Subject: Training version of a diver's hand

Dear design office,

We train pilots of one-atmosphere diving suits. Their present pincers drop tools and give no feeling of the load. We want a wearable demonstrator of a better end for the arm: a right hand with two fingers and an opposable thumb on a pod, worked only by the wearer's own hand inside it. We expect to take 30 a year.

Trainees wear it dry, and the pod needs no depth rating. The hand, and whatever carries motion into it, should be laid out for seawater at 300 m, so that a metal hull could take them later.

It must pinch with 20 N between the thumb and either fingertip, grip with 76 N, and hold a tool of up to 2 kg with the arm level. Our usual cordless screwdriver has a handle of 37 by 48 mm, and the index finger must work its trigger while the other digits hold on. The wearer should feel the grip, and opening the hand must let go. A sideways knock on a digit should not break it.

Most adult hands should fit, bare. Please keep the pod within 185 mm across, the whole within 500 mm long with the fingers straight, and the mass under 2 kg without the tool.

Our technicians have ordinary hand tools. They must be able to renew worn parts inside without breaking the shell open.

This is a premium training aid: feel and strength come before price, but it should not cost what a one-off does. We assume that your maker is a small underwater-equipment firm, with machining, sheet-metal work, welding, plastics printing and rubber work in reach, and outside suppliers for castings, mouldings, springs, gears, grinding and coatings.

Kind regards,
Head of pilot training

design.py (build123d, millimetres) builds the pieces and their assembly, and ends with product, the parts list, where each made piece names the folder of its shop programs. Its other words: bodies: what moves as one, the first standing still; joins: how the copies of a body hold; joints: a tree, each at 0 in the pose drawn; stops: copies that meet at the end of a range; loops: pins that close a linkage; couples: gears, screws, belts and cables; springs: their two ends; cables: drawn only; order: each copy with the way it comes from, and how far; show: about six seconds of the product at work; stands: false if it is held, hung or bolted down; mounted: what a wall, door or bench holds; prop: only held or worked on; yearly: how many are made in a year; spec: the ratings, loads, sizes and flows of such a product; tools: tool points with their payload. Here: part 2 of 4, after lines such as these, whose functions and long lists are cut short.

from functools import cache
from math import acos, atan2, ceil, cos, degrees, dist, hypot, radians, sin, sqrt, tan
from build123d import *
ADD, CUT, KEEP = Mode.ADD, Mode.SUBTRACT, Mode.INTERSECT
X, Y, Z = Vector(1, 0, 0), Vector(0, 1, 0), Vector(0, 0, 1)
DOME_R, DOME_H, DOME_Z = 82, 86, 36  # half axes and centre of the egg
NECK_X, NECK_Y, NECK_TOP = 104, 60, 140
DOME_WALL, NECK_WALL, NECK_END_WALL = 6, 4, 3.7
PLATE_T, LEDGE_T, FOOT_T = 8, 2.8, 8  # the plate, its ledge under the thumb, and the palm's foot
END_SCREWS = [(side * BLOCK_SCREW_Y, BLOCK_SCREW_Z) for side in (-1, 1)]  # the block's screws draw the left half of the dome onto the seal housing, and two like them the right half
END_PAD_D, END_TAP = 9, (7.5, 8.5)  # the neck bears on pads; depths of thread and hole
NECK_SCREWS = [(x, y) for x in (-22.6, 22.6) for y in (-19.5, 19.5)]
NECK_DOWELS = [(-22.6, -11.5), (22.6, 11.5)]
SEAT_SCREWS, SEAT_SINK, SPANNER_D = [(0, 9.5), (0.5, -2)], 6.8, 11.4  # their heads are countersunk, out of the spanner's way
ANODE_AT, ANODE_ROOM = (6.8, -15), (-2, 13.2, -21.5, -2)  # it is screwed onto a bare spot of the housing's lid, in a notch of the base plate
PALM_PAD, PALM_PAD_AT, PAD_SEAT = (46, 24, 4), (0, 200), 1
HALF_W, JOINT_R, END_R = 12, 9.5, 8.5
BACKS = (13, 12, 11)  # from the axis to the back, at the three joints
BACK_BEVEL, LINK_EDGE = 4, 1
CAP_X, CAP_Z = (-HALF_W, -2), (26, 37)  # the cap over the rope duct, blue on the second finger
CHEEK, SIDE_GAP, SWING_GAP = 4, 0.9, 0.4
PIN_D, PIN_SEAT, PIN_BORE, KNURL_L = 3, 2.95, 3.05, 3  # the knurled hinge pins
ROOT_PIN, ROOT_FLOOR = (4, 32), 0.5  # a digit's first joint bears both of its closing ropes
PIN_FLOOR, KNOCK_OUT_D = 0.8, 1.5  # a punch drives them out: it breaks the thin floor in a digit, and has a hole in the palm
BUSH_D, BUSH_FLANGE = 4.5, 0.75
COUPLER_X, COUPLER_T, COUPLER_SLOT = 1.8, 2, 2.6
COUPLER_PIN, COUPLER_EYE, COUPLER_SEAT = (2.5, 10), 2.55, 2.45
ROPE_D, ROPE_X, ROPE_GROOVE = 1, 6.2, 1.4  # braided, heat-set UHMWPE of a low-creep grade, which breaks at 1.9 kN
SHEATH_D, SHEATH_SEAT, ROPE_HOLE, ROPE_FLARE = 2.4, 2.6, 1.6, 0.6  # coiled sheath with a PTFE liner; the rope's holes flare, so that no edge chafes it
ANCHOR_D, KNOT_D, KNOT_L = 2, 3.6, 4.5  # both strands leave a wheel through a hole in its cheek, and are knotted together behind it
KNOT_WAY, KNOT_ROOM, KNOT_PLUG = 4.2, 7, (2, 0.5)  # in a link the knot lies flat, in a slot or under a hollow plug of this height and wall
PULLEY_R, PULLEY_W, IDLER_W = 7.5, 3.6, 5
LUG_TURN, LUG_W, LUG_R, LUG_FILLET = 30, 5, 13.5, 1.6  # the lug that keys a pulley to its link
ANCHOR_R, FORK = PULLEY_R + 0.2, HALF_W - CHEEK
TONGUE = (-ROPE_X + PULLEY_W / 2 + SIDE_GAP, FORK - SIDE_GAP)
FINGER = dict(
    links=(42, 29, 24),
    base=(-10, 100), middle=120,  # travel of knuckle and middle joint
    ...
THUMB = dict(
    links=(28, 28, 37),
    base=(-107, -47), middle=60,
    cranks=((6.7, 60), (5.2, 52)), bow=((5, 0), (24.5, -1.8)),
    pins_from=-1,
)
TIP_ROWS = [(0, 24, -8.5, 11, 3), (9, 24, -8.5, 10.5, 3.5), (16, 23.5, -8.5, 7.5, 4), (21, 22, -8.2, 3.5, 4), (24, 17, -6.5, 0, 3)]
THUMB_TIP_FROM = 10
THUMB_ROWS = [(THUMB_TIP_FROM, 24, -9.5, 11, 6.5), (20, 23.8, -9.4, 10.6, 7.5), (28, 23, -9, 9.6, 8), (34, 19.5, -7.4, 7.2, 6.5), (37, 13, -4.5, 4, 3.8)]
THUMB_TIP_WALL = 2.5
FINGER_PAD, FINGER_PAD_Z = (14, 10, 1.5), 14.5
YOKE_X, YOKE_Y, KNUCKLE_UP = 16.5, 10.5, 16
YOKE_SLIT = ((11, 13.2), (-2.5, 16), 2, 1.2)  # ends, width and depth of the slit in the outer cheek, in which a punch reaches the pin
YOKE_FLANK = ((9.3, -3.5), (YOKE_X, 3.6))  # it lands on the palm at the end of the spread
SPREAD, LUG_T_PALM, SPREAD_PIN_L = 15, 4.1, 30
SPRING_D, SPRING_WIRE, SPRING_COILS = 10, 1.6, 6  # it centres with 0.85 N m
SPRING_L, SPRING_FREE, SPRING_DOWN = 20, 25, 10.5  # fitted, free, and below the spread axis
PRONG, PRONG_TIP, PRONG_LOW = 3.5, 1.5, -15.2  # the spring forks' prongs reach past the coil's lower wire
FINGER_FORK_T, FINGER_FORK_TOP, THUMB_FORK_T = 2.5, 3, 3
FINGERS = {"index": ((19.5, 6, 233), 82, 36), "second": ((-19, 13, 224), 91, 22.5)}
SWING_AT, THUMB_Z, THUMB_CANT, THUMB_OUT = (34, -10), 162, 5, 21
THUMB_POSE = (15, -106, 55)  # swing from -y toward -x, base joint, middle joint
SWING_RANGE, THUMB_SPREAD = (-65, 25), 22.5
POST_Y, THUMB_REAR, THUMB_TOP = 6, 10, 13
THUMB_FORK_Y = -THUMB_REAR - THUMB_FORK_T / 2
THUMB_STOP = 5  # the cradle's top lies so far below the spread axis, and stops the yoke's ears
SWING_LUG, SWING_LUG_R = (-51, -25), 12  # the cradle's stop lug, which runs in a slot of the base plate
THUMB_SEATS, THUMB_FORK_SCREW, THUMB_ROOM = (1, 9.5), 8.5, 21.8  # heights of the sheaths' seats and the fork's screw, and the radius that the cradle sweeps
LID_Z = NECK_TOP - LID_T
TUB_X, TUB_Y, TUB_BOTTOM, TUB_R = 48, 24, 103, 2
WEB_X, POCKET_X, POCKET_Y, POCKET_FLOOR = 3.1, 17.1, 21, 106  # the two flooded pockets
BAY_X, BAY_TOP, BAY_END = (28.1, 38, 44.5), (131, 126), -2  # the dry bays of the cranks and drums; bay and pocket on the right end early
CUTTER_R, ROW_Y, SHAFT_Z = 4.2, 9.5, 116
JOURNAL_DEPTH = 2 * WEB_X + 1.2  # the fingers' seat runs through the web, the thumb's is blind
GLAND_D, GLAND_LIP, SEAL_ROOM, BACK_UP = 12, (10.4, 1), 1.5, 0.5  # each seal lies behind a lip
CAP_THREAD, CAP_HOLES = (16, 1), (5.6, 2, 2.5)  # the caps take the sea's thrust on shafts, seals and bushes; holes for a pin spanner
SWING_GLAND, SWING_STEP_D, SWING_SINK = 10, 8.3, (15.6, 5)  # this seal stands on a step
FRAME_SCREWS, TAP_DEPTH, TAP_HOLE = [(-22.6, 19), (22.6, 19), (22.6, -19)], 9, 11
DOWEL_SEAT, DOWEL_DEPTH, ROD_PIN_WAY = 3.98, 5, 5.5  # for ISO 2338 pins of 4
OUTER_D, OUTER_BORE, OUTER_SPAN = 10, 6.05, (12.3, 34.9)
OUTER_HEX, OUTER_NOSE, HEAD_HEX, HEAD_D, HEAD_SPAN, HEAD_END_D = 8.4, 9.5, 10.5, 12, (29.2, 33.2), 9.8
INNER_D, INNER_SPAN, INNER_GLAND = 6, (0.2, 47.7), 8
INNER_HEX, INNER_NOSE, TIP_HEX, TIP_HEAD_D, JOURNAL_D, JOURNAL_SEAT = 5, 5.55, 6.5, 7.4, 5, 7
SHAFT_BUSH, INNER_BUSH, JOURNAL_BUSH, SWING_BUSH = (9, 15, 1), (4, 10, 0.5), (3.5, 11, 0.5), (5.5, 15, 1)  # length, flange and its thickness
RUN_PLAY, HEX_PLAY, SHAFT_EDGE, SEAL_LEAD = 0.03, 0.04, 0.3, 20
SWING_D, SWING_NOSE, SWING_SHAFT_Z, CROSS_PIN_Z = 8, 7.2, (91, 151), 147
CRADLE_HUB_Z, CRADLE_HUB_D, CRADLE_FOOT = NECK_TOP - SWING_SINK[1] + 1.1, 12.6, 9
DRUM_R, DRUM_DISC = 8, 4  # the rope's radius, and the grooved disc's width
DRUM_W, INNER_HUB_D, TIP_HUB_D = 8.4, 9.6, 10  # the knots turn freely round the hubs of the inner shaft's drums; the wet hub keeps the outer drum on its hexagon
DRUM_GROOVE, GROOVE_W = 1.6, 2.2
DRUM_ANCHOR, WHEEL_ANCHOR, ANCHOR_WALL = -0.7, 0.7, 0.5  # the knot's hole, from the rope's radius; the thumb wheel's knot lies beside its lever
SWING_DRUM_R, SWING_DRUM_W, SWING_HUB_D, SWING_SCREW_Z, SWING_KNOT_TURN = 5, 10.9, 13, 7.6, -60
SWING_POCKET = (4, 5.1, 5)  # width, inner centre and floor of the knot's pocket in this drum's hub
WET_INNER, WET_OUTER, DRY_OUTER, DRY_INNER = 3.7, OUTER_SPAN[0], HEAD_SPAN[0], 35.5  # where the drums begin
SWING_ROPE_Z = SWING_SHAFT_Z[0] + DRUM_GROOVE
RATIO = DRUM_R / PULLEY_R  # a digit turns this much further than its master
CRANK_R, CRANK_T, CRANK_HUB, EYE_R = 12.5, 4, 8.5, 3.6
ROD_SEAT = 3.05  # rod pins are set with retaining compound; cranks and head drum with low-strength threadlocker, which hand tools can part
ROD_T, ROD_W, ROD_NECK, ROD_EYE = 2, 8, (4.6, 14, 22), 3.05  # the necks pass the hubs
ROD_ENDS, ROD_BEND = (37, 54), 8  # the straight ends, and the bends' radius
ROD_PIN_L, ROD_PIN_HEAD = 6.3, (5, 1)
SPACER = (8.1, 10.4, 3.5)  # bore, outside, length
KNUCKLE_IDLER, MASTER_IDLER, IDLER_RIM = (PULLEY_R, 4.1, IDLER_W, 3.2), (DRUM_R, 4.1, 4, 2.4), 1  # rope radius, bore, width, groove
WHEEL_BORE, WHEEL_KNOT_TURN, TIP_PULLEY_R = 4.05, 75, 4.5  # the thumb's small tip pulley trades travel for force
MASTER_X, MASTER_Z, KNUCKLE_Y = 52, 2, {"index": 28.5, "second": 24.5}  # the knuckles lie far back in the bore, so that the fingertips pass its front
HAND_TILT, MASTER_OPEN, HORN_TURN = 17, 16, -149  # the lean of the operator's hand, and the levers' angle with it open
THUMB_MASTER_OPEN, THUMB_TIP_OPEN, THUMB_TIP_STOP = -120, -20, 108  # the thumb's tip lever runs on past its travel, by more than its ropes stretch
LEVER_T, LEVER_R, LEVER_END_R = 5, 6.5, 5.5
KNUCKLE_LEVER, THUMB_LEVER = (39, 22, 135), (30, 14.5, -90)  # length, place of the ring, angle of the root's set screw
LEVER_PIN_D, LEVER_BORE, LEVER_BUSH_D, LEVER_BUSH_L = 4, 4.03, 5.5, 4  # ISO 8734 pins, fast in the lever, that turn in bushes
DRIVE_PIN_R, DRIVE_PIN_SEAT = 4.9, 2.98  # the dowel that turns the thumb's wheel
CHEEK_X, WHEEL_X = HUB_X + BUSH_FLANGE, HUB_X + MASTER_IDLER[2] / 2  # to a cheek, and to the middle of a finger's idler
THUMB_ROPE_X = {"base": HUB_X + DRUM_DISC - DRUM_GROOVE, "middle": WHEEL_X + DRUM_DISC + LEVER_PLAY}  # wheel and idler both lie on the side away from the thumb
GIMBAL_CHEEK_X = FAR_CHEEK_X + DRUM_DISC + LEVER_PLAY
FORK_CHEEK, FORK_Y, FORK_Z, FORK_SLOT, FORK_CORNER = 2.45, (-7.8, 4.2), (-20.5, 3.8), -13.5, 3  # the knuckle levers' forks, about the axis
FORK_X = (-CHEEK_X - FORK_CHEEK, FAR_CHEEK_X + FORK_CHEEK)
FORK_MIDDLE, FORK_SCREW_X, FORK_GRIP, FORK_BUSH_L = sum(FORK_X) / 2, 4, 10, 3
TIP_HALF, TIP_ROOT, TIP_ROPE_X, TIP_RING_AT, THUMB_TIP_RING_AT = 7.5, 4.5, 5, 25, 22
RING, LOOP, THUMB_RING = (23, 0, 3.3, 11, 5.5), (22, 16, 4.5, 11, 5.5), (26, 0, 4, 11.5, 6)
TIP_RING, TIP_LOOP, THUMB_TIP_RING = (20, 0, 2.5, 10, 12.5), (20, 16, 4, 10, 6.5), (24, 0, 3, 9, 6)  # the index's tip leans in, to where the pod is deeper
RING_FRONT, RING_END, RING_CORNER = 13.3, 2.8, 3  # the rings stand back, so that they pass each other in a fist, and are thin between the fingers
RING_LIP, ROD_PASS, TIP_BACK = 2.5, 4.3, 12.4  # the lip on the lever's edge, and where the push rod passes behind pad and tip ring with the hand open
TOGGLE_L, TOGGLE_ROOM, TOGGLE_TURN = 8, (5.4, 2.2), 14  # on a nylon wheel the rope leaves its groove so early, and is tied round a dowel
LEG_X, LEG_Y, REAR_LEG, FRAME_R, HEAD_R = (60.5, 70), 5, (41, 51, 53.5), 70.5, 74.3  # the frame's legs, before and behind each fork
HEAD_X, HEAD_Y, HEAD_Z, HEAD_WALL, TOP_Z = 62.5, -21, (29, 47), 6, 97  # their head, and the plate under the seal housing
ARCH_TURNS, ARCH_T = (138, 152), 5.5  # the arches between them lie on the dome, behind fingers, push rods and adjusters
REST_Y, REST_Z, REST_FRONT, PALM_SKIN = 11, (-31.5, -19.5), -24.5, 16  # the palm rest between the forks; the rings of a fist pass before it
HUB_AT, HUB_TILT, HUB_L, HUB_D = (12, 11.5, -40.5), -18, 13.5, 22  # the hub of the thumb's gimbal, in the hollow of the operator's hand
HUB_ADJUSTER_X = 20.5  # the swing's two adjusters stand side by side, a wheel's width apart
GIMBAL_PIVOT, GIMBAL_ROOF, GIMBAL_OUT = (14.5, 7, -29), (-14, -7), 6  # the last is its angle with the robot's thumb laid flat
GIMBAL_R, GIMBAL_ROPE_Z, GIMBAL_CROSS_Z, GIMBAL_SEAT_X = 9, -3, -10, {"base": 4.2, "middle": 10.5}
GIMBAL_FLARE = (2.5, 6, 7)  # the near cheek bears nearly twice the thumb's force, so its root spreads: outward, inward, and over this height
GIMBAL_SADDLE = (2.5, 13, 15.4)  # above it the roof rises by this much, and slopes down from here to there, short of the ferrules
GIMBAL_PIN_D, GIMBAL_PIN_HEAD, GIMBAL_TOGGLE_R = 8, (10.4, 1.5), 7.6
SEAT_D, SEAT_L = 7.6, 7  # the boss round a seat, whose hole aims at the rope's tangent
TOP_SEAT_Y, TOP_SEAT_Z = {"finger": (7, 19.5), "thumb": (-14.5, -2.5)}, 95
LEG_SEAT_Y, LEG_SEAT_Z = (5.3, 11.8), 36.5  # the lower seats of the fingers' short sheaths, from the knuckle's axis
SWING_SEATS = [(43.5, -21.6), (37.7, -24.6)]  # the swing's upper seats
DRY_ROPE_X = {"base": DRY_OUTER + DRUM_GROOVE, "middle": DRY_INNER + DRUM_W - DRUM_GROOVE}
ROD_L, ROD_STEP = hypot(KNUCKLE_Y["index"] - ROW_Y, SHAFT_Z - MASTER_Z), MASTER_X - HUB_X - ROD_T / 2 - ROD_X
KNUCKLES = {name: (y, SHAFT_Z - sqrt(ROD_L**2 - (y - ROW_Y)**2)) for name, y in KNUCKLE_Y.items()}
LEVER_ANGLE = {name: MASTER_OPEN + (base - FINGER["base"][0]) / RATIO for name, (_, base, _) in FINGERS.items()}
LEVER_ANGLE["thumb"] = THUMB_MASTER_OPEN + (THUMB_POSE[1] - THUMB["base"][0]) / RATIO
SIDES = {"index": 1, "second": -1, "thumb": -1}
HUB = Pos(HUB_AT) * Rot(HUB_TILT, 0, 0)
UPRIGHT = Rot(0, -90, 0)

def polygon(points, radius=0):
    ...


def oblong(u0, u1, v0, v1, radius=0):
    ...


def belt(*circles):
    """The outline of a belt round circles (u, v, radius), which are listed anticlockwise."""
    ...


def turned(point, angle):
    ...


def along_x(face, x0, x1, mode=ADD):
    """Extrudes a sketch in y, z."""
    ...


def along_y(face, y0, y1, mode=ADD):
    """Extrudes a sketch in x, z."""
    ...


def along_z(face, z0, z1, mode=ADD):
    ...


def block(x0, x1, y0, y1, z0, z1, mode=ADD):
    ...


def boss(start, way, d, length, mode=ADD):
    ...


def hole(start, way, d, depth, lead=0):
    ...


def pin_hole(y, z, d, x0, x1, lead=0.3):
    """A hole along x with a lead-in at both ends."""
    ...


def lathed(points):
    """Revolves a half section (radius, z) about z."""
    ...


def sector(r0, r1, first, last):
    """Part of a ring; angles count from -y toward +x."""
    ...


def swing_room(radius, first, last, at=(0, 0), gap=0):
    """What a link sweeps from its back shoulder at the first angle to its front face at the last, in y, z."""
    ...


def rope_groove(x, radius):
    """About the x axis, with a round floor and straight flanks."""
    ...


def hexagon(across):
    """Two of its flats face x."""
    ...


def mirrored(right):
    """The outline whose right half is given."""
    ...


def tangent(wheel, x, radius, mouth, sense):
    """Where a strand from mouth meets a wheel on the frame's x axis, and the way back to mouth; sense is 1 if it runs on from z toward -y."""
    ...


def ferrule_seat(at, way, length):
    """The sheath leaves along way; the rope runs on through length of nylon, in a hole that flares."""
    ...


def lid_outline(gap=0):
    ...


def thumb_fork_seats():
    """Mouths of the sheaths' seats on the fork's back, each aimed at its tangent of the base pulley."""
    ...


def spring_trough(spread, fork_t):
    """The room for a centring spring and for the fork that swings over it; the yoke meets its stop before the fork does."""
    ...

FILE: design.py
# ---- Digits
def coupler_ends(digit, middle):
    """The coupler's two pins in the middle link's y, z, its length, and the end joint's angle."""
    length, ((r1, a1), (r2, a2)) = digit["links"][1], digit["cranks"]
    first, rest = turned((0, r1), -a1 - middle), turned((0, r2), a2)
    coupler, span = dist(turned((0, r1), -a1), (rest[0], length + rest[1])), dist(first, (0, length))
    angle = degrees(atan2(-first[0], first[1] - length)) % 360 - degrees(acos((span**2 + r2**2 - coupler**2) / (2 * span * r2)))
    second = turned((0, r2), angle)
    return first, (second[0], length + second[1]), coupler, angle - a2


def bevels(back0, back1, length):
    """Bevels the two long edges of a link's back."""
    for side in (-1, 1):
        x = side * HALF_W
        ends = [polygon([(x - side * (BACK_BEVEL + 1), back + 1), (x + side, back + 1), (x + side, back - BACK_BEVEL - 1)]) for back in (back0, back1)]
        loft([ends[0], Plane.XY.offset(length) * ends[1]], ruled=True, mode=CUT)


def lug_pocket(x, radius=PULLEY_R):
    """The pocket that takes a pulley's lug; its mouth clears the lug's fillets."""
    half = LUG_W / 2 + 0.1
    right = [(half + 1.5, 0), (half + 1.5, radius + 0.6), (half, radius + 2.1), (half, LUG_R + 0.3)]
    along_x(mirrored(right).rotate(Axis.Z, -LUG_TURN), x - PULLEY_W / 2 - 0.15, x + PULLEY_W / 2 + 0.15, CUT)


def link_skin(length, backs, radii):
    """A bevelled bar between two barrels."""
    with BuildPart() as part:
        along_x(polygon([(-radii[0], 0), (backs[0], 0), (backs[1], length), (-radii[1], length)]), -HALF_W, HALF_W)
        chamfer([e for e in part.faces().sort_by(Axis.Y)[0].edges() if abs(e.center().X) > 1], LINK_EDGE)
        bevels(*backs, length)
        for z, r in zip((0, length), radii):
            end = [(HALF_W - LINK_EDGE, z + r), (HALF_W, z + r - LINK_EDGE), (HALF_W, z)]
            revolve(Plane.XZ * polygon(end + [(-x, v) for x, v in end[::-1]]), Axis((0, 0, z), X))
    return part.part


def blind_pin_hole(side, y, z, half, d=PIN_D, floor=PIN_FLOOR):
    """The seat of a joint's pin in two cheeks; the pin comes from side and stops on the floor."""
    hole((side * half, y, z), X * -side, d - PIN_D + PIN_SEAT, 2 * half - floor, 0.3)


def anchor(link=0):
    """y, z of a pulley's anchor hole about its pin, with the link at this angle."""
    return turned((0, ANCHOR_R), link - LUG_TURN)


def cap_room(gap):
    """The window through which the ropes are threaded into the duct."""
    return Solid.make_box(CAP_X[1] - CAP_X[0] + 2 * gap, 5, CAP_Z[1] - CAP_Z[0] + 2 * gap, Plane((CAP_X[0] - gap, PULLEY_R + 1.2, CAP_Z[0] - gap)))


def first_link(digit):
    length, (r, a), edge = digit["links"][0], digit["cranks"][0], JOINT_R + 1
    with BuildPart() as part:
        add(link_skin(length, BACKS[:2], (JOINT_R, JOINT_R)))
        for x0, x1 in ((-HALF_W, TONGUE[0]), (TONGUE[1], HALF_W)):
            boss((x0, 0, length), X, 2 * (JOINT_R + SWING_GAP), x1 - x0, CUT)
            along_x(swing_room(JOINT_R, 0, digit["middle"], (0, length)), x0, x1, CUT)
        for x, width in ((ROPE_X, PULLEY_W), (-ROPE_X, IDLER_W)):
            along_x(polygon([(-edge, -edge), (edge, -edge), (edge, 0), (0, 0), (0, PULLEY_R + 1), (-edge, edge - 0.2)]), x - width / 2 - 0.15, x + width / 2 + 0.15, CUT)
            boss((x - width / 2 - 0.15, 0, 0), X, 2 * (PULLEY_R + 1.2), width + 0.3, CUT)
        lug_pocket(ROPE_X)
        block(-ROPE_X - 1.6, -ROPE_X + 1.6, -PULLEY_R - 0.7, PULLEY_R + 0.7, 0, length, CUT)  # duct of the middle joint's ropes
        block(COUPLER_X - COUPLER_SLOT / 2, COUPLER_X + COUPLER_SLOT / 2, -JOINT_R - 1, JOINT_R + 0.3, length - 14, length + JOINT_R + 1, CUT)
        hole((-HALF_W, 0, 0), X, WHEEL_BORE, 2 * HALF_W)  # the web props the pin between idler and pulley
        for side in (-1, 1):
            hole((side * HALF_W, 0, 0), X * -side, LEVER_BUSH_D, HALF_W - ROPE_X, 0.3)
        along_x(belt(*((*anchor(way * 10), KNOT_WAY / 2) for way in (-1, 1))), ROPE_X, HALF_W, CUT)
        pin_hole(0, length, BUSH_D, *TONGUE)
        y, z = turned((0, r), -a)
        pin_hole(y, length + z, COUPLER_SEAT, *TONGUE, 0.2)
        if digit is FINGER:
            add(cap_room(0.1), mode=CUT)
            block(-ROPE_X - 1.6, -ROPE_X + 1.6, 0, JOINT_R, *CAP_Z, CUT)
    return part.part


def make_duct_cap():
    with BuildPart() as part:
        add(link_skin(FINGER["links"][0], BACKS[:2], (JOINT_R, JOINT_R)))
        add(cap_room(0), mode=KEEP)
    return part.part


def middle_link(digit, poses):
    length, end = digit["links"][1], coupler_ends(digit, digit["middle"])[3] + 2
    with BuildPart() as part:
        add(link_skin(length, BACKS[1:], (JOINT_R, END_R)))
        for z, r, travel in ((0, JOINT_R, digit["middle"]), (length, END_R, end)):
            boss((-FORK, 0, z), X, 2 * (r + SWING_GAP), 2 * FORK, CUT)
            room = swing_room(r, 0, travel, (0, z), SWING_GAP)
            along_x(room if z else room.mirror(Plane.XZ), -FORK, FORK, CUT)
        lug_pocket(-ROPE_X + 0.15)
        hole((-ROPE_X, *anchor()), -X, KNOT_ROOM, HALF_W)
        block(COUPLER_X - COUPLER_SLOT / 2, COUPLER_X + COUPLER_SLOT / 2, -JOINT_R - 1, 9.5, 0, length, CUT)
        for z in (0, length):
            blind_pin_hole(digit["pins_from"], 0, z, HALF_W)
        ends = [(*coupler_ends(digit, angle)[0], 1.45) for angle in poses]
        along_x(belt(*ends), FORK, HALF_W, CUT)  # the coupler's pin goes in through here
    return part.part


def tip_loft(rows, inset=0):
    return Solid.make_loft([(Plane.XY.offset(z) * oblong(inset - w / 2, w / 2 - inset, front + inset, back - inset, r - inset)).outer_wire() for z, w, front, back, r in rows])


def end_joint(digit):
    """The tongue of an end link, and the room for the middle link's cheeks and for the coupler."""
    tongue, end, (r, a) = FORK - SIDE_GAP, coupler_ends(digit, digit["middle"])[3] + 2, digit["cranks"][1]
    boss((-tongue, 0, 0), X, 2 * END_R - 0.1, 2 * tongue)
    for x0, x1 in ((-HALF_W - 1, -tongue), (tongue, HALF_W + 1)):
        boss((x0, 0, 0), X, 2 * (END_R + SWING_GAP), x1 - x0, CUT)
        along_x(swing_room(END_R, 0, end, gap=0.2).mirror(Plane.XZ), x0, x1, CUT)
    block(COUPLER_X - COUPLER_SLOT / 2, COUPLER_X + COUPLER_SLOT / 2, -END_R - 2, END_R, -END_R - 1, r + 1.6, CUT)
    pin_hole(0, 0, BUSH_D, -tongue, tongue)
    pin_hole(*turned((0, r), a), COUPLER_SEAT, -tongue, tongue, 0.2)


def make_finger_end_link():
    with BuildPart() as part:
        add(tip_loft(TIP_ROWS))
        end_joint(FINGER)
        length, width, _ = FINGER_PAD
        along_y(oblong(-length / 2 - 0.1, length / 2 + 0.1, FINGER_PAD_Z - width / 2 - 0.1, FINGER_PAD_Z + width / 2 + 0.1, width / 4), -END_R - 1, PAD_SEAT - END_R, CUT)
    return part.part


def thumb_core(gap=0):
    """The peg that the rubber tip is slipped over."""
    with BuildPart() as part:
        loft([Plane.XY.offset(z) * oblong(-w - gap, w + gap, front - gap, back + gap, 4.5) for z, w, front, back in ((THUMB_TIP_FROM - 1, 9.5, -6.5, 8.5), (THUMB["links"][2] - 4.5, 7.5, -5.5, 5.5))], ruled=True)
        fillet(part.faces().sort_by(Axis.Z)[-1].edges(), THUMB_TIP_WALL)
    return part.part


def make_thumb_end_link():
    with BuildPart() as part:
        loft([Plane.XY.offset(z) * oblong(-w / 2, w / 2, front, back, r) for z, w, front, back, r in (TIP_ROWS[0], THUMB_ROWS[0])], ruled=True)
        add(thumb_core())
        end_joint(THUMB)
    return part.part


def make_thumb_tip():
    with BuildPart() as part:
        add(tip_loft(THUMB_ROWS))
        add(thumb_core(0.05), mode=CUT)
    return part.part


def coupler_outline(digit):
    """Bowed round the two joint pins; its first eye is the origin."""
    spine = [(0, 0, 2.3), *((x, y, 1.7) for x, y in digit["bow"]), (coupler_ends(digit, 0)[2], 0, 2.3)]
    with BuildSketch() as sketch:
        for pair in zip(spine, spine[1:]):
            add(belt(*pair))
    return sketch.sketch.face()


def coupler(digit):
    with BuildPart() as part:
        extrude(coupler_outline(digit), COUPLER_T, Z)
        for x in (0, coupler_ends(digit, 0)[2]):
            hole((x, 0, 0), Z, COUPLER_EYE, COUPLER_T)
    return part.part


def make_finger_first_link():
    return first_link(FINGER)


def make_finger_middle_link():
    return middle_link(FINGER, [middle for _, _, middle in FINGERS.values()])


def make_finger_coupler():
    return coupler(FINGER)


def make_thumb_first_link():
    return first_link(THUMB)


def make_thumb_middle_link():
    return middle_link(THUMB, [THUMB_POSE[2] - 2, THUMB_POSE[2] + 2])


def make_thumb_coupler():
    return coupler(THUMB)


def pulley_outline(radius):
    """The lug lies along y."""
    with BuildSketch() as sketch:
        Circle(radius + 1)
        add(oblong(-LUG_W / 2, LUG_W / 2, 0, LUG_R, 0.8))
        fillet([v for v in sketch.vertices() if radius - 0.5 < v.Y < radius + 1], LUG_FILLET)
    return sketch.sketch.face()


def pulley(radius, bore):
    """Its lug keys it to the link; both strands leave through the hole in the lug, and are knotted together behind it."""
    with BuildPart() as part:
        along_z(pulley_outline(radius), -PULLEY_W / 2, PULLEY_W / 2)
        along_z(Face(Wire.make_circle(LUG_R + 1), [Wire.make_circle(radius - ROPE_D / 2)]), -ROPE_GROOVE / 2, ROPE_GROOVE / 2, CUT)
        hole((0, radius + ANCHOR_R - PULLEY_R, -PULLEY_W / 2), Z, ANCHOR_D, PULLEY_W)
        hole((0, 0, -PULLEY_W / 2), Z, bore, PULLEY_W)
    return part.part


def make_joint_pulley():
    return pulley(PULLEY_R, PIN_BORE)


def make_knuckle_pulley():
    return pulley(PULLEY_R, WHEEL_BORE)


def make_tip_pulley():
    return pulley(TIP_PULLEY_R, WHEEL_BORE)


def idler_section(pitch, bore, width, groove):
    rim, root, low, high = pitch + IDLER_RIM, pitch - ROPE_D / 2, (width - groove) / 2, (width + groove) / 2
    return [(bore / 2, width), (rim, width), (rim, high), (root, high), (root, low), (rim, low), (rim, 0), (bore / 2, 0)]


def turning(section):
    with BuildPart() as part:
        lathed(section)
    return part.part


def make_knuckle_idler():
    return turning(idler_section(*KNUCKLE_IDLER))


def make_master_idler():
    return turning(idler_section(*MASTER_IDLER))


def make_hinge_pin_22():
    """Like the other pins of the digits, it is knurled at its upper end, which goes in last."""
    return dowel(PIN_D, 22)


def make_hinge_pin_30():
    return dowel(PIN_D, SPREAD_PIN_L)


def make_hinge_pin_32():
    return dowel(*ROOT_PIN)


def make_coupler_pin():
    return dowel(*COUPLER_PIN)


def finger_yoke_seats():
    return [((x, y, YOKE_FLANK[0][1]), -Z) for x in (-ROPE_X, ROPE_X) for y in (-PULLEY_R, PULLEY_R)]


def make_finger_yoke():
    """About its spread axis, y."""
    inner, back, top = HALF_W + SIDE_GAP, BACKS[0] + 1, KNUCKLE_UP + 12
    with BuildPart() as part:
        right = [*YOKE_FLANK, (YOKE_X, top - 2), (YOKE_X - 2, top)]
        along_y(polygon(right + [(-x, z) for x, z in right[::-1]]), -YOKE_Y, back)
        block(-YOKE_X, YOKE_X, YOKE_Y, back, -4, 4.8, CUT)
        along_x(polygon([(-YOKE_Y, top - 5), (5 - YOKE_Y, top), (-YOKE_Y, top)]), -YOKE_X, YOKE_X, CUT)
        boss((-inner, 0, KNUCKLE_UP), X, 2 * (JOINT_R + SWING_GAP), 2 * inner, CUT)
        along_x(swing_room(JOINT_R, *FINGER["base"], (0, KNUCKLE_UP)), -inner, inner, CUT)
        block(-YOKE_X, YOKE_X, -FINGER_FORK_T / 2 - 0.1, FINGER_FORK_T / 2 + 0.1, -4, FINGER_FORK_TOP, CUT)
        for side in (-1, 1):  # room for the spring at either stop
            add(Solid.make_cylinder(SPRING_D / 2 + 0.3, SPRING_L, Plane((-SPRING_L / 2, 0, -SPRING_DOWN), z_dir=X)).rotate(Axis.Y, side * SPREAD), mode=CUT)
        blind_pin_hole(1, 0, KNUCKLE_UP, YOKE_X, ROOT_PIN[0], ROOT_FLOOR)
        *ends, width, depth = YOKE_SLIT
        along_x(belt(*((*end, width / 2) for end in ends)), -YOKE_X, depth - YOKE_X, CUT)
        y, z = anchor(FINGER["base"][1])
        hole((0, y, KNUCKLE_UP + z), X, KNOT_WAY, YOKE_X)  # the rope is drawn out and knotted here with the finger closed
        hole((0, -YOKE_Y, 0), Y, BUSH_D, 2 * YOKE_Y, 0.3)
        hole((0, YOKE_Y, 0), -Y, BUSH_D, 1, 0.3)
        for at, way in finger_yoke_seats():
            ferrule_seat(at, way, KNUCKLE_UP)
    return part.part


def make_thumb_yoke():
    """About its spread axis, y; the saddle straddles the cradle's post."""
    inner, lug, top = HALF_W + SIDE_GAP, POST_Y + SIDE_GAP, 11.5
    with BuildPart() as part:
        along_x(polygon([(lug, -JOINT_R), (THUMB_OUT, -JOINT_R), (THUMB_OUT, JOINT_R), (lug, JOINT_R)]), -YOKE_X, YOKE_X)
        boss((-YOKE_X, THUMB_OUT, 0), X, 2 * JOINT_R, 2 * YOKE_X)
        chamfer([e for e in part.edges() if abs(abs(e.center().X) - YOKE_X) < 0.01 and e.center().Y > lug + 0.1], 1.2)
        along_x(polygon([(lug, -JOINT_R), (13, -13), (THUMB_OUT, -13), (THUMB_OUT, top), (lug, top)]), -8, 8)
        along_y(mirrored([(9.3, 0), (9.3, top - 1.5), (7.8, top)]), -THUMB_REAR, lug)
        block(-10, 10, -lug, lug, -5, 5.2, CUT)
        ear = [turned((x, -THUMB_STOP), THUMB_SPREAD) for x in (0, 14)]
        along_y(mirrored([*ear, (SPRING_L / 2 + PRONG, 3), (ROPE_X + 3.1, THUMB_TOP)]), -THUMB_REAR, -lug)
        along_x(polygon([(-lug, top - 1.5), (0, top - 1.5), (0, top), (-lug, THUMB_TOP)]), -7.8, 7.8)
        boss((-inner, THUMB_OUT, 0), X, 2 * (JOINT_R + SWING_GAP), 2 * inner, CUT)
        along_x(swing_room(JOINT_R, *THUMB["base"], (THUMB_OUT, 0)), -inner, inner, CUT)
        blind_pin_hole(1, THUMB_OUT, 0, YOKE_X, ROOT_PIN[0], ROOT_FLOOR)
        y, z = anchor(THUMB["base"][1])
        along_x(belt((THUMB_OUT + y, z, KNOT_WAY / 2), (THUMB_OUT + 2 * y, 2 * z, KNOT_WAY / 2)), 0, YOKE_X, CUT)  # notch for the rope's knot
        hole((0, -THUMB_REAR, 0), Y, PIN_SEAT, THUMB_REAR + THUMB_OUT - JOINT_R, 0.3)
        hole((0, -THUMB_REAR, THUMB_FORK_SCREW), Y, 4, 6.5)
        for at, way in thumb_fork_seats():
            hole(at, -way, ROPE_HOLE + 2 * ROPE_FLARE, THUMB_OUT + THUMB_REAR)
    return part.part


def make_thumb_cradle():
    """About the swing axis; the origin lies on the spread axis."""
    floor, hub = NECK_TOP + LEDGE_T + 0.5 - THUMB_Z, CRADLE_HUB_Z - THUMB_Z
    with BuildPart() as canted:
        along_y(oblong(-17, 17, -22, -THUMB_STOP), THUMB_FORK_Y - 7.5, 0.5 - POST_Y)
        right = [(CRADLE_FOOT, -22), (CRADLE_FOOT, -12), (3.2, -6.5), (3.2, 0)]
        along_y(polygon(right + [(-x, z) for x, z in right[::-1]]), -POST_Y, POST_Y)
        boss((0, -POST_Y, 0), Y, 9, 2 * POST_Y)
        add(Pos(0, THUMB_FORK_Y) * spring_trough(THUMB_SPREAD, THUMB_FORK_T), mode=CUT)
        hole((0, -POST_Y, 0), Y, BUSH_D, 2 * POST_Y, 0.3)
        hole((0, POST_Y, 0), -Y, BUSH_D, 1, 0.3)
    with BuildPart() as part:
        add(canted.part.rotate(Axis.Y, THUMB_CANT))
        boss((0, 0, floor), Z, 2 * THUMB_ROOM - 1.5, 30, KEEP)
        boss((0, 0, hub), Z, CRADLE_HUB_D, CROSS_PIN_Z - THUMB_Z + 3 - hub)
        along_z(sector(5, SWING_LUG_R, *SWING_LUG), NECK_TOP + 0.4 - THUMB_Z, floor)
        hole((0, 0, hub), Z, SWING_D, SWING_SHAFT_Z[1] + 0.8 - THUMB_Z - hub, 0.4)
        hole((-12, 0, CROSS_PIN_Z - THUMB_Z), X, PIN_SEAT, 24)
    return part.part


def make_centring_spring():
    return ring(SPRING_D - 2 * SPRING_WIRE, SPRING_D, 0, SPRING_L)


# ---- Seal housing, shafts, drums and cranks
def tub_outline():
    return oblong(-TUB_X, TUB_X, -TUB_Y, TUB_Y, TUB_R)

def pocket_outline(side):
    return oblong(*sorted((side * WEB_X, side * POCKET_X)), BAY_END if side > 0 else -POCKET_Y, POCKET_Y, CUTTER_R)


def bay_outline(side, step):
    """The left bay runs right through; the right one ends at the swing shaft."""
    return oblong(*sorted((side * BAY_X[0], side * BAY_X[2 - step])), BAY_END if side > 0 else -TUB_Y - 10, TUB_Y + 10, CUTTER_R)


def shaft_rows():
    """The side and y of each pair of shafts."""
    return {name: (side, -ROW_Y if name == "thumb" else ROW_Y) for name, side in SIDES.items()}


def crank_eye(name):
    y, z = turned((0, CRANK_R), LEVER_ANGLE[name] + HORN_TURN)
    return ROW_Y + y, SHAFT_Z + z


def swing_gland_depth():
    return SWING_SINK[1] + SWING_BUSH[0] - SWING_BUSH[2] + SEAL_ROOM + BACK_UP


def make_seal_housing():
    with BuildPart() as part:
        along_z(lid_outline(), LID_Z, NECK_TOP)
        along_z(tub_outline(), TUB_BOTTOM, LID_Z)
        for side in (-1, 1):
            along_z(pocket_outline(side), POCKET_FLOOR, NECK_TOP, CUT)
            for step in (0, 1):
                along_z(bay_outline(side, step), TUB_BOTTOM, BAY_TOP[1 - step], CUT)
            for at in END_SCREWS:
                for d, depth in zip((3, 2.5), END_TAP):
                    hole((side * TUB_X, *at), -side * X, d, depth)
        for at in (*SEAT_SCREWS, ANODE_AT):
            hole((*at, NECK_TOP), -Z, 3, TAP_DEPTH)
            hole((*at, NECK_TOP), -Z, 2.5, TAP_HOLE)
        for name, (side, y) in shaft_rows().items():
            way = -side * X
            hole((side * TUB_X, y, SHAFT_Z), way, CAP_THREAD[0], TUB_X - BAY_X[2])
            hole((side * BAY_X[0], y, SHAFT_Z), way, GLAND_D, BAY_X[0] - POCKET_X - GLAND_LIP[1], 0.4)
            hole((side * BAY_X[0], y, SHAFT_Z), way, GLAND_LIP[0], BAY_X[0] - POCKET_X)
            hole((side * WEB_X, y, SHAFT_Z), way, JOURNAL_SEAT, JOURNAL_DEPTH, 0.3)
            hole((side * WEB_X, y, SHAFT_Z), way, JOURNAL_SEAT - 0.2, JOURNAL_DEPTH + 0.8)
            if name in FINGERS:
                hole((side * TUB_X, *crank_eye(name)), way, ROD_PIN_WAY, TUB_X - BAY_X[1])
        hole((*SWING_AT, NECK_TOP), -Z, *SWING_SINK)
        hole((*SWING_AT, NECK_TOP - SWING_SINK[1]), -Z, SWING_GLAND, swing_gland_depth() - SWING_SINK[1], 0.4)
        hole((*SWING_AT, NECK_TOP), -Z, SWING_STEP_D, NECK_TOP - TUB_BOTTOM)
        hole((*SWING_AT, TUB_BOTTOM), Z, SWING_GLAND, SWING_BUSH[0], 0.4)
        for at, way, top in [*((p, -Z, NECK_TOP) for p in NECK_SCREWS), *((p, Z, TUB_BOTTOM) for p in FRAME_SCREWS)]:
            hole((*at, top), way, 4, TAP_DEPTH + 0.5)
            hole((*at, top), way, 3.3, TAP_HOLE + 0.5)
        for at in NECK_DOWELS:
            hole((*at, NECK_TOP), -Z, DOWEL_SEAT, DOWEL_DEPTH, 0.3)
            hole((*at, NECK_TOP), -Z, 3.8, DOWEL_DEPTH + 1)
    return part.part


def make_shaft_cap():
    """It is screwed in until its shafts have 0.1 of end play, and locked with threadlocker."""
    (radius, d, depth), length = CAP_HOLES, TUB_X - BAY_X[2]
    with BuildPart() as part:
        boss((0, 0, 0), Z, CAP_THREAD[0], length)
        hole((0, 0, 0), Z, JOURNAL_SEAT, length)
        for side in (-1, 1):
            hole((side * radius, 0, length), -Z, d, depth)
    return part.part


def seal_lead(nose, d, z):
    """The cone, from z on, that lifts a seal onto a shaft."""
    r = (d - RUN_PLAY) / 2
    return [(nose / 2, z), (r, z + (r - nose / 2) / tan(radians(SEAL_LEAD)))]


def hex_flats(across, z0, z1):
    along_z(Face(Wire.make_circle(across), [hexagon(across).outer_wire()]), z0, z1, CUT)


def outer_profile():
    """Radius and z, from the wet end."""
    (wet, dry), (first, last), r = OUTER_SPAN, HEAD_SPAN, (OUTER_D - RUN_PLAY) / 2
    return [(OUTER_NOSE / 2 - SHAFT_EDGE, wet), (OUTER_NOSE / 2, wet + SHAFT_EDGE), *seal_lead(OUTER_NOSE, OUTER_D, wet + DRUM_DISC + 0.1),
            (r, first), (HEAD_D / 2, first), (HEAD_D / 2, last), (HEAD_END_D / 2, last), (HEAD_END_D / 2, dry)]


def inner_gland_depth():
    return INNER_BUSH[0] - INNER_BUSH[2] + BACK_UP + SEAL_ROOM


def make_outer_shaft():
    """It rides on the inner shaft; its head bears on the gland's bush."""
    wet, dry = OUTER_SPAN
    with BuildPart() as part:
        lathed([(OUTER_BORE / 2, wet), *outer_profile(), (OUTER_BORE / 2, dry)])
        hole((0, 0, dry), -Z, INNER_GLAND, inner_gland_depth())
        hex_flats(OUTER_HEX, wet, wet + DRUM_DISC + 0.1)
        hex_flats(HEAD_HEX, *HEAD_SPAN)
    return part.part


def inner_profile():
    """Radius and z, from the wet end."""
    (wet, dry), journal, nose, r = INNER_SPAN, (JOURNAL_D - RUN_PLAY) / 2, INNER_NOSE / 2, (INNER_D - RUN_PLAY) / 2
    return [(journal - SHAFT_EDGE, wet), (journal, wet + SHAFT_EDGE), (journal, WET_INNER), (nose, WET_INNER), *seal_lead(INNER_NOSE, INNER_D, WET_INNER + DRUM_W + 0.1),
            (r, DRY_INNER), (TIP_HEAD_D / 2, DRY_INNER), (TIP_HEAD_D / 2, DRY_INNER + DRUM_W), (journal, DRY_INNER + DRUM_W), (journal, dry - SHAFT_EDGE), (journal - SHAFT_EDGE, dry)]


def make_inner_shaft():
    """It runs in the housing's web and in the cap, so it takes the tilt of both rope pulls; its head bears on the cap's bush."""
    with BuildPart() as part:
        lathed([(0, INNER_SPAN[0]), *inner_profile(), (0, INNER_SPAN[1])])
        hex_flats(INNER_HEX, WET_INNER, WET_INNER + DRUM_W + 0.1)
        hex_flats(TIP_HEX, DRY_INNER, DRY_INNER + DRUM_W)
    return part.part


def swing_profile():
    """Radius and z, from the dry end."""
    (dry, wet), r = SWING_SHAFT_Z, (SWING_D - RUN_PLAY) / 2
    return [(SWING_NOSE / 2, dry), *seal_lead(SWING_NOSE, SWING_D, dry + SWING_DRUM_W), (r, wet - SHAFT_EDGE), (r - SHAFT_EDGE, wet)]


def make_swing_shaft():
    """The sea's thrust goes through its cross pin and the cradle's hub onto the upper bush."""
    dry, wet = SWING_SHAFT_Z
    with BuildPart() as part:
        lathed([(0, dry), *swing_profile(), (0, wet)])
        hex_flats(INNER_HEX, dry, dry + SWING_DRUM_W)
        hole((-SWING_D, 0, CROSS_PIN_Z), X, PIN_D, 2 * SWING_D)
    return part.part


def hex_bore(across):
    return hexagon(across + HEX_PLAY)


def drum_rim(radius, anchor):
    return radius + anchor + ANCHOR_D / 2 + ANCHOR_WALL


def drum_blank(radius, anchor, width=DRUM_DISC, hub=0):
    """The knot lies on the disc's upper face, toward x."""
    rim, root, low, high = drum_rim(radius, anchor), radius - ROPE_D / 2, DRUM_GROOVE - GROOVE_W / 2, DRUM_GROOVE + GROOVE_W / 2
    lathed([(0, 0), (rim, 0), (rim, low), (root, low), (root, high), (rim, high), (rim, DRUM_DISC), (0, DRUM_DISC)])
    if hub:
        boss((0, 0, DRUM_DISC), Z, hub, width - DRUM_DISC)
    hole((radius + anchor, 0, 0), Z, ANCHOR_D, width)


def drum(across, width=DRUM_DISC, hub=0):
    with BuildPart() as part:
        drum_blank(DRUM_R, DRUM_ANCHOR, width, hub)
        along_z(hex_bore(across), 0, width, CUT)
    return part.part


def make_outer_drum():
    return drum(OUTER_HEX)


def make_head_drum():
    return drum(HEAD_HEX)


def make_inner_drum():
    return drum(INNER_HEX, DRUM_W, INNER_HUB_D)


def make_tip_drum():
    return drum(TIP_HEX, DRUM_W, TIP_HUB_D)


def make_swing_drum():
    d, r, floor = SWING_POCKET
    with BuildPart() as part:
        drum_blank(SWING_DRUM_R, DRUM_ANCHOR, SWING_DRUM_W, SWING_HUB_D)
        along_z(belt((r, 0, d / 2), (r + d, 0, d / 2)), floor, SWING_DRUM_W, CUT)
        along_z(hex_bore(INNER_HEX), 0, SWING_DRUM_W, CUT)
        hole((0, 0, SWING_SCREW_Z), -X, 3, SWING_HUB_D)
    return part.part


def drive_pin_hole():
    return turned((DRIVE_PIN_R, 0), -WHEEL_KNOT_TURN)


def make_thumb_wheel():
    with BuildPart() as part:
        drum_blank(DRUM_R, WHEEL_ANCHOR)
        hole((0, 0, 0), Z, WHEEL_BORE, DRUM_DISC)
        hole((*drive_pin_hole(), 0), Z, PIN_BORE, DRUM_DISC)
    return part.part


def crank_outline():
    return belt((0, 0, CRANK_HUB), (CRANK_R, 0, EYE_R))


def make_crank():
    with BuildPart() as part:
        extrude(crank_outline(), CRANK_T, Z)
        along_z(hex_bore(HEAD_HEX), 0, CRANK_T, CUT)
        hole((CRANK_R, 0, 0), Z, ROD_SEAT, CRANK_T)
    return part.part


def rod_slant():
    """The angle of the push rod's two bends."""
    return degrees(atan2(ROD_STEP, ROD_L - sum(ROD_ENDS)))


def rod_outline(length):
    neck, first, last = ROD_NECK
    edge = [(0, neck / 2), (first, neck / 2), (last, ROD_W / 2), (length - last, ROD_W / 2), (length - first, neck / 2), (length, neck / 2)]
    with BuildSketch() as sketch:
        with Locations((0, 0), (length, 0)):
            Circle(EYE_R)
        add(polygon([(x, -y) for x, y in edge] + edge[::-1]))
    return sketch.sketch.face()


def make_push_rod():
    """From the crank's eye along x to the lever's, which lies further out by ROD_STEP."""
    half, shift = ROD_T / 2, ROD_T / 2 * tan(radians(rod_slant() / 2))
    first, second = ROD_ENDS[0], ROD_L - ROD_ENDS[1]
    spine = [(-5, 0, 0), (first, 0, 1), (second, ROD_STEP, 1), (ROD_L + 5, ROD_STEP, 0)]
    side = polygon([(x + bend * shift, z - half) for x, z, bend in spine] + [(x - bend * shift, z + half) for x, z, bend in spine[::-1]])
    for x, z, radius in ((first, -half, ROD_BEND + ROD_T), (first, half, ROD_BEND), (second, ROD_STEP - half, ROD_BEND), (second, ROD_STEP + half, ROD_BEND + ROD_T)):
        side = side.fillet_2d(radius, [min(side.vertices(), key=lambda v: dist((v.X, v.Y), (x, z)))])
    with BuildPart() as part:
        along_y(side, -ROD_W, ROD_W)
        along_z(rod_outline(ROD_L), -5, ROD_STEP + 5, KEEP)
        for x in (0, ROD_L):
            hole((x, 0, -5), Z, ROD_EYE, ROD_STEP + 10)
    return part.part


def make_rod_pin():
    (head, high), r = ROD_PIN_HEAD, PIN_D / 2
    return turning([(0, high), (head / 2, high), (head / 2, 0), (r, 0), (r, SHAFT_EDGE - ROD_PIN_L), (r - SHAFT_EDGE, -ROD_PIN_L), (0, -ROD_PIN_L)])


def make_bearing_spacer():
    return ring(*SPACER[:2], 0, SPACER[2])


# ---- Master
def lever_outline(lever):
    """In y, z; a knuckle lever has a horn for the push rod."""
    with BuildSketch() as sketch:
        add(belt((0, 0, LEVER_R), (0, lever[0], LEVER_END_R)))
        if lever is KNUCKLE_LEVER:
            add(belt((0, 0, LEVER_R), (*turned((0, CRANK_R), HORN_TURN), EYE_R)))
    return sketch.sketch.face()


def lever_bores(lever):
    """y, z and diameter of the reamed holes."""
    drive = (*turned((0, CRANK_R), HORN_TURN), ROD_SEAT) if lever is KNUCKLE_LEVER else (0, DRIVE_PIN_R, DRIVE_PIN_SEAT)
    return [(0, 0, LEVER_BORE), (0, lever[0], LEVER_BORE), drive]


def lever_set_screws(lever):
    """The middle of each pin's bore, the way out from there, and the lever's radius."""
    return [(Vector(0, 0, 0), Vector(0, *turned((0, 1), lever[2])), LEVER_R), (Z * lever[0], Y, LEVER_END_R)]


def base_lever(lever):
    with BuildPart() as part:
        along_x(lever_outline(lever), -LEVER_T / 2, LEVER_T / 2)
        for y, z, d in [*lever_bores(lever), (0, lever[1], 4)]:
            hole((-LEVER_T / 2, y, z), X, d, LEVER_T)
        for at, way, radius in lever_set_screws(lever):
            hole(at, way, 3, radius + 1)
    return part.part


def make_knuckle_lever():
    return base_lever(KNUCKLE_LEVER)


def make_thumb_lever():
    return base_lever(THUMB_LEVER)


def make_lever_fork():
    """It holds both bushes of a knuckle lever in line; the origin lies on their axis."""
    half, y = (FORK_X[1] - FORK_X[0]) / 2, sum(FORK_Y) / 2
    with BuildPart() as part:
        block(-half, half, *FORK_Y, *FORK_Z)
        along_y(fork_slot(), *FORK_Y, CUT)
        hole((-half, 0, 0), X, LEVER_BUSH_D, 2 * half)
        for side in (-1, 1):
            hole((side * FORK_SCREW_X, y, FORK_Z[0]), Z, 4, FORK_SLOT - FORK_Z[0] + 1.5)
    return part.part


def fork_slot():
    half = (FORK_X[1] - FORK_X[0]) / 2 - FORK_CHEEK
    return oblong(-half, half, FORK_SLOT, FORK_Z[1] + 10, FORK_CORNER)


def ring_band(bore, stretch, wall, band, pad, root, back):
    """The band round the operator's finger, which lies along z on the -x side of a lever; its gusset runs straight from the closing side to the root."""
    r, corner = bore / 2 + wall, root - RING_CORNER
    x, y = -LEVER_T / 2 - pad - bore / 2, r - RING_FRONT
    rounds = [(x - stretch + wall - RING_END, y, r), (corner, RING_CORNER - RING_FRONT, RING_CORNER), (corner, back - RING_CORNER, RING_CORNER)]
    with BuildPart() as part:
        with BuildSketch():
            add(belt(*rounds, *[(x, y, r)] * bool(stretch)))
            with Locations((x - stretch / 2, y)):
                SlotCenterToCenter(stretch, bore, mode=CUT) if stretch else Circle(bore / 2, mode=CUT)
        extrude(amount=band / 2, both=True)
        fillet(part.edges().filter_by(Plane.XY), 0.7)
    return part.part


def finger_ring(ring, lever):
    """Its pad lies on the lever, and its lip on the lever's edge; the screw goes in from inside the ring."""
    (bore, stretch, wall, band, pad), face = ring, -LEVER_T / 2
    inside, edge = face - pad, LEVER_R - (LEVER_R - LEVER_END_R) * (lever[1] - band / 2) / lever[0] + 0.1
    with BuildPart() as part:
        add(ring_band(*ring, face, RING_FRONT))
        block(face - 1, face + 3, -edge - RING_LIP, -edge, -band / 2, band / 2)
        block(face - 1, face, -edge, edge, -band / 2, band / 2)
        if lever is KNUCKLE_LEVER:
            along_z(oblong(face - ROD_T - 0.6, face + 2, ROD_PASS, bore, 1.2), -band / 2, band / 2, CUT)
        hole((inside, 0, 0), X, 4.5, pad, 2.25)
        hole((inside, 0, 0), -X, 9, 4)
        hole((inside, 0, 0), -X, 3.2, bore + stretch + wall)  # for the key
    return part.part


def make_finger_ring():
    return finger_ring(RING, KNUCKLE_LEVER)


def make_thumb_ring():
    return finger_ring(THUMB_RING, THUMB_LEVER)


def make_finger_loop():
    """For the operator's last two fingers, on the left; the middle finger passes between ring and loop."""
    return mirror(finger_ring(LOOP, KNUCKLE_LEVER), Plane.YZ)


def toggle_seat(at, way, groove):
    """The dowel goes in at the point; at the rope's groove there is room for the rope round it."""
    (d, width), at = TOGGLE_ROOM, Vector(at)
    hole(at, way, PIN_SEAT, TOGGLE_L)
    hole(at + way * (groove - width / 2), way, d, width)


def tip_toggle():
    return turned((0, DRUM_R), -LUG_TURN)


def tip_fork(ring, ring_at, far, first, last):
    """A tip lever's bar and ring, and the slot in which it straddles the base lever's end as it bends from first to last."""
    band, pad = ring[3:]
    bore = -LEVER_T / 2 - pad
    along_y(polygon([(-TIP_HALF, 0), (far, 0), (far, 9), (0.5 - TIP_ROOT, ring_at + band / 2), (bore + 1, ring_at + band / 2), (bore + 1, ring_at - band / 2), (-TIP_HALF, LEVER_END_R)]), -LEVER_END_R, LEVER_END_R)
    boss((-TIP_HALF, 0, 0), X, 2 * LEVER_END_R + 0.4, TIP_HALF + far)
    add(Pos(0, 0, ring_at) * ring_band(*ring, -TIP_ROOT, LEVER_END_R + 1))
    boss((-CHEEK_X, 0, 0), X, 2 * (LEVER_END_R + 0.5), 2 * CHEEK_X, CUT)
    along_x(swing_room(LEVER_END_R, first, last, gap=0.5).mirror(Plane.XZ), -CHEEK_X, CHEEK_X, CUT)
    for side in (-1, 1):
        hole((side * CHEEK_X, 0, 0), X * side, LEVER_BUSH_D, far, 0.3)


def tip_lever(ring):
    """The outer cheek is the rope's wheel."""
    with BuildPart() as part:
        along_x(belt((0, 0, LEVER_END_R), (*tip_toggle(), 4.2)), TIP_HALF - TOGGLE_L - 1, TIP_HALF)
        boss((CHEEK_X, 0, 0), X, 2 * (DRUM_R + 1.2), TIP_HALF - CHEEK_X)
        tip_fork(ring, TIP_RING_AT, TIP_HALF, -3, FINGER["middle"] / RATIO + 4)
        split(bisect_by=Plane.XZ.offset(-TIP_BACK))
        rope_groove(TIP_ROPE_X, DRUM_R)
        toggle_seat((TIP_HALF, *tip_toggle()), -X, TIP_HALF - TIP_ROPE_X)
    return part.part


def make_tip_lever():
    return tip_lever(TIP_RING)


def make_tip_lever_with_loop():
    return mirror(tip_lever(TIP_LOOP), Plane.YZ)


def make_thumb_tip_lever():
    """The tip pulley stands outside its far cheek, with its lug in a pocket."""
    x, travel, room = THUMB_ROPE_X["middle"], (THUMB_TIP_OPEN - 3, THUMB_TIP_STOP), TIP_PULLEY_R + 1.3
    near, far = x - PULLEY_W / 2 - 0.15, x + PULLEY_W / 2 + 2.3
    with BuildPart() as part:
        along_x(belt((0, 0, LEVER_END_R), (*turned((0, LUG_R - 3.5), -LUG_TURN), 6.5)), CHEEK_X, far)
        tip_fork(THUMB_TIP_RING, THUMB_TIP_RING_AT, far, *travel)
        boss((near, 0, 0), X, 2 * room, far - near, CUT)
        along_x(swing_room(room, *travel).mirror(Plane.XZ), near, far, CUT)
        lug_pocket(x, TIP_PULLEY_R)
        hole((x, *turned((0, TIP_PULLEY_R + ANCHOR_R - PULLEY_R), -LUG_TURN)), X, KNOT_WAY, far)
    return part.part


def aimed(mouth, wheel, x, radius, sense):
    """A seat: its mouth, the way that the sheath leaves, and the angle at which the rope meets its wheel."""
    angle, way = tangent(wheel, x, radius, mouth, sense)
    return Vector(mouth), way, angle


def gimbal_seat(joint, pull):
    """The sheaths leave upward, and run along under the palm rest."""
    x, y, _ = GIMBAL_PIVOT
    return aimed((x + GIMBAL_SEAT_X[joint], y + pull * DRUM_R, GIMBAL_ROOF[1] - 0.5), Pos(GIMBAL_PIVOT), THUMB_ROPE_X[joint], DRUM_R, -pull)


def gimbal_seats():
    return [gimbal_seat(joint, pull)[:2] for joint in GIMBAL_SEAT_X for pull in (1, -1)]


def make_thumb_gimbal():
    """About the master's swing axis, hanging from z = 0; nothing of it stands in the line of the thumb's rings."""
    (x, y, z), (under, roof), rim = GIMBAL_PIVOT, GIMBAL_ROOF, GIMBAL_R + 1.4
    near, far, wide = x - CHEEK_X - CHEEK, x + GIMBAL_CHEEK_X + CHEEK, DRUM_R + SEAT_D / 2
    (outward, inward, drop), (rise, crest, foot) = GIMBAL_FLARE, GIMBAL_SADDLE
    with BuildPart() as cheek:
        along_x(belt((y, z, 6), (y - 1.5, under + 1, 2.5), (y - 9, under + 1, 2.5)), near - outward, near + CHEEK + inward)
        for face, spread in ((near, -outward), (near + CHEEK, inward)):
            along_y(polygon([(face + spread, under), (face, under - drop), (face, 2 * z), (face + spread, 2 * z)]), -wide, y + wide, CUT)
    with BuildPart() as part:
        boss((0, 0, under), Z, 2 * rim, -0.5 - under)
        boss((0, 0, -0.5), Z, SPACER[1], 0.5)
        along_z(Face(Wire.make_circle(rim + 1), [Wire.make_circle(GIMBAL_R - ROPE_D / 2)]), GIMBAL_ROPE_Z - 0.8, GIMBAL_ROPE_Z + 0.8, CUT)
        along_z(polygon([(2, -9.5), (x, y - wide), (far - 4, y - wide), (far, y - wide + 5), (far, y + wide), (x + 1.5, y + wide), (x - 1.5, y + 7), (2, y + 2.5)], 2), under, roof + rise)
        along_y(polygon([(crest, roof + rise), (foot, roof), (far, roof), (far, roof + rise)]), -wide, y + wide, CUT)
        along_x(polygon([(y - 2.5, under), (y + wide, under), (y + wide, under + 6.5)]), -rim, x - LEVER_T / 2 + 0.5, CUT)  # the thumb's ring closes under this edge
        add(cheek.part)
        along_x(belt((y, z, 6), (y + 5, under + 1, 2.5), (y - 5, under + 1, 2.5)), far - CHEEK, far)
        hole((near + CHEEK, y, z), -X, LEVER_BUSH_D, CHEEK, 0.3)
        hole((far - CHEEK, y, z), X, LEVER_BUSH_D, CHEEK, 0.3)
        toggle_seat((GIMBAL_TOGGLE_R, 0, -0.5), -Z, -0.5 - GIMBAL_ROPE_Z)
        hole((0, 0, 0), -Z, GIMBAL_PIN_D, -under, 0.3)
        hole((0, -rim - 1, GIMBAL_CROSS_Z), Y, PIN_SEAT, 2 * rim + 2)
        for at, way in gimbal_seats():
            ferrule_seat(at, way, roof - under)
    return part.part


def gimbal_pin_length():
    return HUB_L - GIMBAL_ROOF[0]


def make_gimbal_pin():
    """It hangs by its head in the hub's bearings; z = 0 is the gimbal's top."""
    (head, high), r, top, end = GIMBAL_PIN_HEAD, (GIMBAL_PIN_D - RUN_PLAY) / 2, HUB_L, GIMBAL_ROOF[0]
    with BuildPart() as part:
        lathed([(0, top + high), (head / 2, top + high), (head / 2, top), (r, top), (r, end + SHAFT_EDGE), (r - SHAFT_EDGE, end), (0, end)])
        hole((0, -GIMBAL_PIN_D, GIMBAL_CROSS_Z), Y, PIN_D, 2 * GIMBAL_PIN_D)
    return part.part


def top_seat(name, joint, pull):
    side, y = shaft_rows()[name]
    x = side * DRY_ROPE_X[joint]
    return aimed((x, TOP_SEAT_Y["thumb" if name == "thumb" else "finger"][pull > 0], TOP_SEAT_Z), Pos(0, y, SHAFT_Z), x, DRUM_R, pull)


def leg_seat(name, pull):
    x, (y, z) = SIDES[name] * (MASTER_X + WHEEL_X - pull * 0.6), KNUCKLES[name]
    return aimed((x, y + LEG_SEAT_Y[pull > 0], LEG_SEAT_Z), Pos(0, y, z), x, DRUM_R, -pull)


def swing_seat(pull):
    return aimed((*SWING_SEATS[pull > 0], SWING_ROPE_Z), Pos(*SWING_AT, SWING_ROPE_Z) * UPRIGHT, 0, SWING_DRUM_R, -pull)


def hub_seat(pull):
    wheel = HUB * Pos(0, 0, GIMBAL_ROPE_Z)
    return aimed((wheel * Pos(HUB_ADJUSTER_X, pull * GIMBAL_R)).position, wheel * UPRIGHT, 0, GIMBAL_R, pull)


def frame_seats():
    """Mouth, the way that the sheath leaves, and whether an adjuster stands there."""
    seats = []
    for pull in (1, -1):
        seats += [(top_seat("thumb", joint, pull), True) for joint in DRY_ROPE_X]
        seats += [(swing_seat(pull), False), (hub_seat(pull), True)]
        for name in FINGERS:
            seats += [(top_seat(name, "middle", pull), True), (leg_seat(name, pull), False)]
    return [(at, way, adjusted) for (at, way, _), adjusted in seats]


def fork_screws(name):
    y, z = KNUCKLES[name]
    return [(SIDES[name] * (MASTER_X + FORK_MIDDLE) + x, y + sum(FORK_Y) / 2, z + FORK_Z[0] - FORK_GRIP) for x in (-FORK_SCREW_X, FORK_SCREW_X)]


def palm_plane(z):
    """y of the operator's palm at this height."""
    tilt = radians(HAND_TILT)
    return KNUCKLE_Y["index"] + (MASTER_Z - z) * tan(tilt) - PALM_SKIN / cos(tilt)


def frame_arch(side):
    """A strip along the dome's inside, from a head of the frame up to its top plate."""
    first, last = sorted(side * a for a in ARCH_TURNS)
    with BuildPart() as part:
        with BuildSketch(Plane.XZ):
            for inset, mode in ((DOME_WALL + 1, ADD), (DOME_WALL + 1 + ARCH_T, CUT)):
                with Locations((0, DOME_Z)):
                    Ellipse(DOME_R - inset, DOME_H - inset, mode=mode)
            add(oblong(0, HEAD_R, HEAD_Z[1] - 1, TUB_BOTTOM), mode=KEEP)
        revolve(axis=Axis.Z, revolution_arc=last - first)
    return part.part.rotate(Axis.Z, first - 90)
